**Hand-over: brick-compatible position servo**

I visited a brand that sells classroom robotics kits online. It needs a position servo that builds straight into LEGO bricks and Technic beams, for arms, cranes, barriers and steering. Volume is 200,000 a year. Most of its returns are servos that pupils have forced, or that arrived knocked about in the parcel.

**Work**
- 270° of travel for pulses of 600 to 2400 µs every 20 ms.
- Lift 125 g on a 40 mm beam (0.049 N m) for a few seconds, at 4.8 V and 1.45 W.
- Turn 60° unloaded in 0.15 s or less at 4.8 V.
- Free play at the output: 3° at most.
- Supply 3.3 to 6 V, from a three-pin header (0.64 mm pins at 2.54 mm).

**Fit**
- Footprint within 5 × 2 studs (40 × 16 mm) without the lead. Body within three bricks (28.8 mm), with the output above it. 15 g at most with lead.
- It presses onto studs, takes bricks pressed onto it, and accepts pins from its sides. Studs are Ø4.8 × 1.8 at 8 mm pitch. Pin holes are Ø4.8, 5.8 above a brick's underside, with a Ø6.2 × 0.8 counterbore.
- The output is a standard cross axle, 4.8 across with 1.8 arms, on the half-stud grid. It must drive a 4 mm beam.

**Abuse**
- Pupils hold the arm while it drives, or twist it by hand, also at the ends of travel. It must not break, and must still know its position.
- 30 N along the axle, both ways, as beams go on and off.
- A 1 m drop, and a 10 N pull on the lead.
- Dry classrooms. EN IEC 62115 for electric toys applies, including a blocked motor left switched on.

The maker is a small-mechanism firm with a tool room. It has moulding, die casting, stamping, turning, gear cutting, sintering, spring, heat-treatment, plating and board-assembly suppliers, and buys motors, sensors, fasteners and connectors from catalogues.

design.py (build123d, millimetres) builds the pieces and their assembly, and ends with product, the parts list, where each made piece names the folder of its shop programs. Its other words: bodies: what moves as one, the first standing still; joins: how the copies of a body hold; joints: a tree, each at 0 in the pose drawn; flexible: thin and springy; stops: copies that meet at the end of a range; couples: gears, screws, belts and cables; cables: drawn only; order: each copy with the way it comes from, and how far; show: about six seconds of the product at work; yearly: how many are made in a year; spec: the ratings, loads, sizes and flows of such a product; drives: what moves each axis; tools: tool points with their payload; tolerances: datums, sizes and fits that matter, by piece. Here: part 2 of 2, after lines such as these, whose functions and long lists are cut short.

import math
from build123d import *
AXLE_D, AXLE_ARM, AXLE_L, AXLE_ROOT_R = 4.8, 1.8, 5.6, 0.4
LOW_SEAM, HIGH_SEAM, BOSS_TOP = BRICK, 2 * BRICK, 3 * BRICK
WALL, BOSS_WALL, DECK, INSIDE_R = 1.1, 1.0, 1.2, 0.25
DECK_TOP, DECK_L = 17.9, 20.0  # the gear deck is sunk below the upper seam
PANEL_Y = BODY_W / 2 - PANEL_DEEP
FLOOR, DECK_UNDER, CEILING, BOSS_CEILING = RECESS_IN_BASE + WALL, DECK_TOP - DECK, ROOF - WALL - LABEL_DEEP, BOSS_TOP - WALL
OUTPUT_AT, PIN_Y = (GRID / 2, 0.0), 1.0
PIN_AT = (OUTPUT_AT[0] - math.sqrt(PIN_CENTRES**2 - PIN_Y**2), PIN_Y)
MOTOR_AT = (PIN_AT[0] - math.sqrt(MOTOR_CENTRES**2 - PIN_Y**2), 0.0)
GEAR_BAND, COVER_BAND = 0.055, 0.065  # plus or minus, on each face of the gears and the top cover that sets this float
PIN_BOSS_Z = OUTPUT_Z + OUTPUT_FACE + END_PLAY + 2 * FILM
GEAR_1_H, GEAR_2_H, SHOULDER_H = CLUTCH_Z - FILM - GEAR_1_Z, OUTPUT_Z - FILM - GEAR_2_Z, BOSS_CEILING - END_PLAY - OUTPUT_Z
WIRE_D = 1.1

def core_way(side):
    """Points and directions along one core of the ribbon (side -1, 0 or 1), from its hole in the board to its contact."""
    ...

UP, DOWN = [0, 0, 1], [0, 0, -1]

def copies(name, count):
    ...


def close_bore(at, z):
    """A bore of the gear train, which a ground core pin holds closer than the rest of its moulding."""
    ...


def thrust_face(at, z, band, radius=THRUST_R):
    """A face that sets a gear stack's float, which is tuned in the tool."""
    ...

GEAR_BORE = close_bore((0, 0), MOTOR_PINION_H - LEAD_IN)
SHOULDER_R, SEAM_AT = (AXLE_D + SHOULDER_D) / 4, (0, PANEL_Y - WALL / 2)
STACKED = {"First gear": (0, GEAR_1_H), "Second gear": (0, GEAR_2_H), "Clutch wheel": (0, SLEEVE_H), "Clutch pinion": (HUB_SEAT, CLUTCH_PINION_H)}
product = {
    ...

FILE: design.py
    "tools": [{"on": "Output gear-1", "at": [*OUTPUT_AT, BOSS_TOP + AXLE_L], "payload_kg": 0.125}],  # the load hangs on the user's 40 mm beam, not on the axis
    # Rail VIN: 3.3 to 6 V from the host, by the red and brown cores to J1; 0.3 A at the rated load, 0.7 A at stall.
    # Rail +3V3: regulator U2, 5 mA, for the controller U1, the potentiometer and the thermistor.
    # Motor M1: H-bridge Q1 to Q4 (1 A, interlocked by Q5 and Q6, with braking) on VIN; its two tabs are soldered into the board.
    # Potentiometer RV1: three legs soldered into the board, wiper filtered and pulled up, to the converter of U1.
    # Thermistor R7 beside the motor, to the converter of U1, which cuts the drive back when the axle is blocked and off when the motor is hot.
    # Command: 600 to 2400 us pulses by the orange core and R1 to U1; R9 holds an open line low, and without pulses the bridge is off. No holding brake, fan or stop button.
    "cables": [{"d": WIRE_D, "finish": finish, "through": core_way(side)} for side, finish in ((-1, "#5e342c plastic"), (0, "#e0261c plastic"), (1, "#f7941d plastic"))],
    "order": [
        {"put": ["Middle case-1"]},
        {"put": ["Gear pin-1"], "from": UP, "travel": 5},
        {"put": ["Potentiometer-1", "Potentiometer shaft-1", *copies("Potentiometer leg", 3)], "from": DOWN, "travel": 22},
        {"group": "motor", "steps": [
            {"put": ["Motor can-1", "Motor end cap-1", "Motor rotor-1"]},
            {"put": ["Motor pinion-1"], "from": UP, "travel": 4}]},
        {"put": ["@motor"], "from": DOWN, "travel": 14},
        {"put": ["First gear-1"], "from": UP, "travel": 11},  # pin, shaft, teeth and thrust faces take PTFE grease
        {"put": ["Second gear-1"], "from": UP, "travel": 10},
        {"group": "clutch", "steps": [
            {"put": ["Clutch wheel-1"]},
            {"put": ["Clutch spring-1"], "from": UP, "travel": 4},  # closed by two pins in its eyes; the recesses and the hub's slots are greased
            {"put": ["Clutch pinion-1"], "from": UP, "travel": 4}]},
        {"put": ["@clutch"], "from": UP, "travel": 9},
        {"put": ["Output gear-1"], "from": UP, "travel": 6},  # down onto gear 2, while an anvil holds the shaft's end flush with the potentiometer's back
        {"put": ["Top cover-1"], "from": UP, "travel": 17},
        {"put": ["Control board-1"], "from": DOWN, "travel": 5},
        {"put": ["Plug housing-1", *copies("Plug contact", 3)], "from": UP, "travel": 5},  # it comes on the lead, already soldered to the board
        {"put": ["Bottom cover-1"], "from": DOWN, "travel": 9},
        {"put": copies("Case screw", 4), "from": DOWN, "travel": 25},
    ],
    "show": [
        {"move": {"output": 135}, "seconds": 1.4},
        {"move": {"output": -135}, "seconds": 2.4},
        {"move": {"output": 90}, "seconds": 1.4},
        {"move": {"output": 0}, "seconds": 0.8},
    ],
    "tolerances": {
        "Middle case": {"datums": [[0, PANEL_Y, HIGH_SEAM], [*OUTPUT_AT, DECK_TOP], [*MOTOR_AT, DECK_TOP - DECK / 2]],
                        "features": [close_bore(at, DECK_TOP - DECK / 2) for at in (OUTPUT_AT, PIN_AT)]},
        "Top cover": {"features": [thrust_face(SEAM_AT, HIGH_SEAM, COVER_BAND), thrust_face(PIN_AT, PIN_BOSS_Z, COVER_BAND),
                                   thrust_face(OUTPUT_AT, BOSS_CEILING, COVER_BAND, SHOULDER_R)]},
        "Motor pinion": {"features": [GEAR_BORE]},
        **{gear: {"features": [GEAR_BORE, *(thrust_face((0, 0), z, GEAR_BAND) for z in faces)]} for gear, faces in STACKED.items()},
        "Output gear": {"features": [thrust_face((0, 0), 0, GEAR_BAND), thrust_face((0, 0), SHOULDER_H, GEAR_BAND, SHOULDER_R)]},
    },
    "spec": {"grams": 12.8, "volts": 4.8, "watts": 1.45, "loads": [{"joint": "output", "newton_metres": 0.049}]},
}
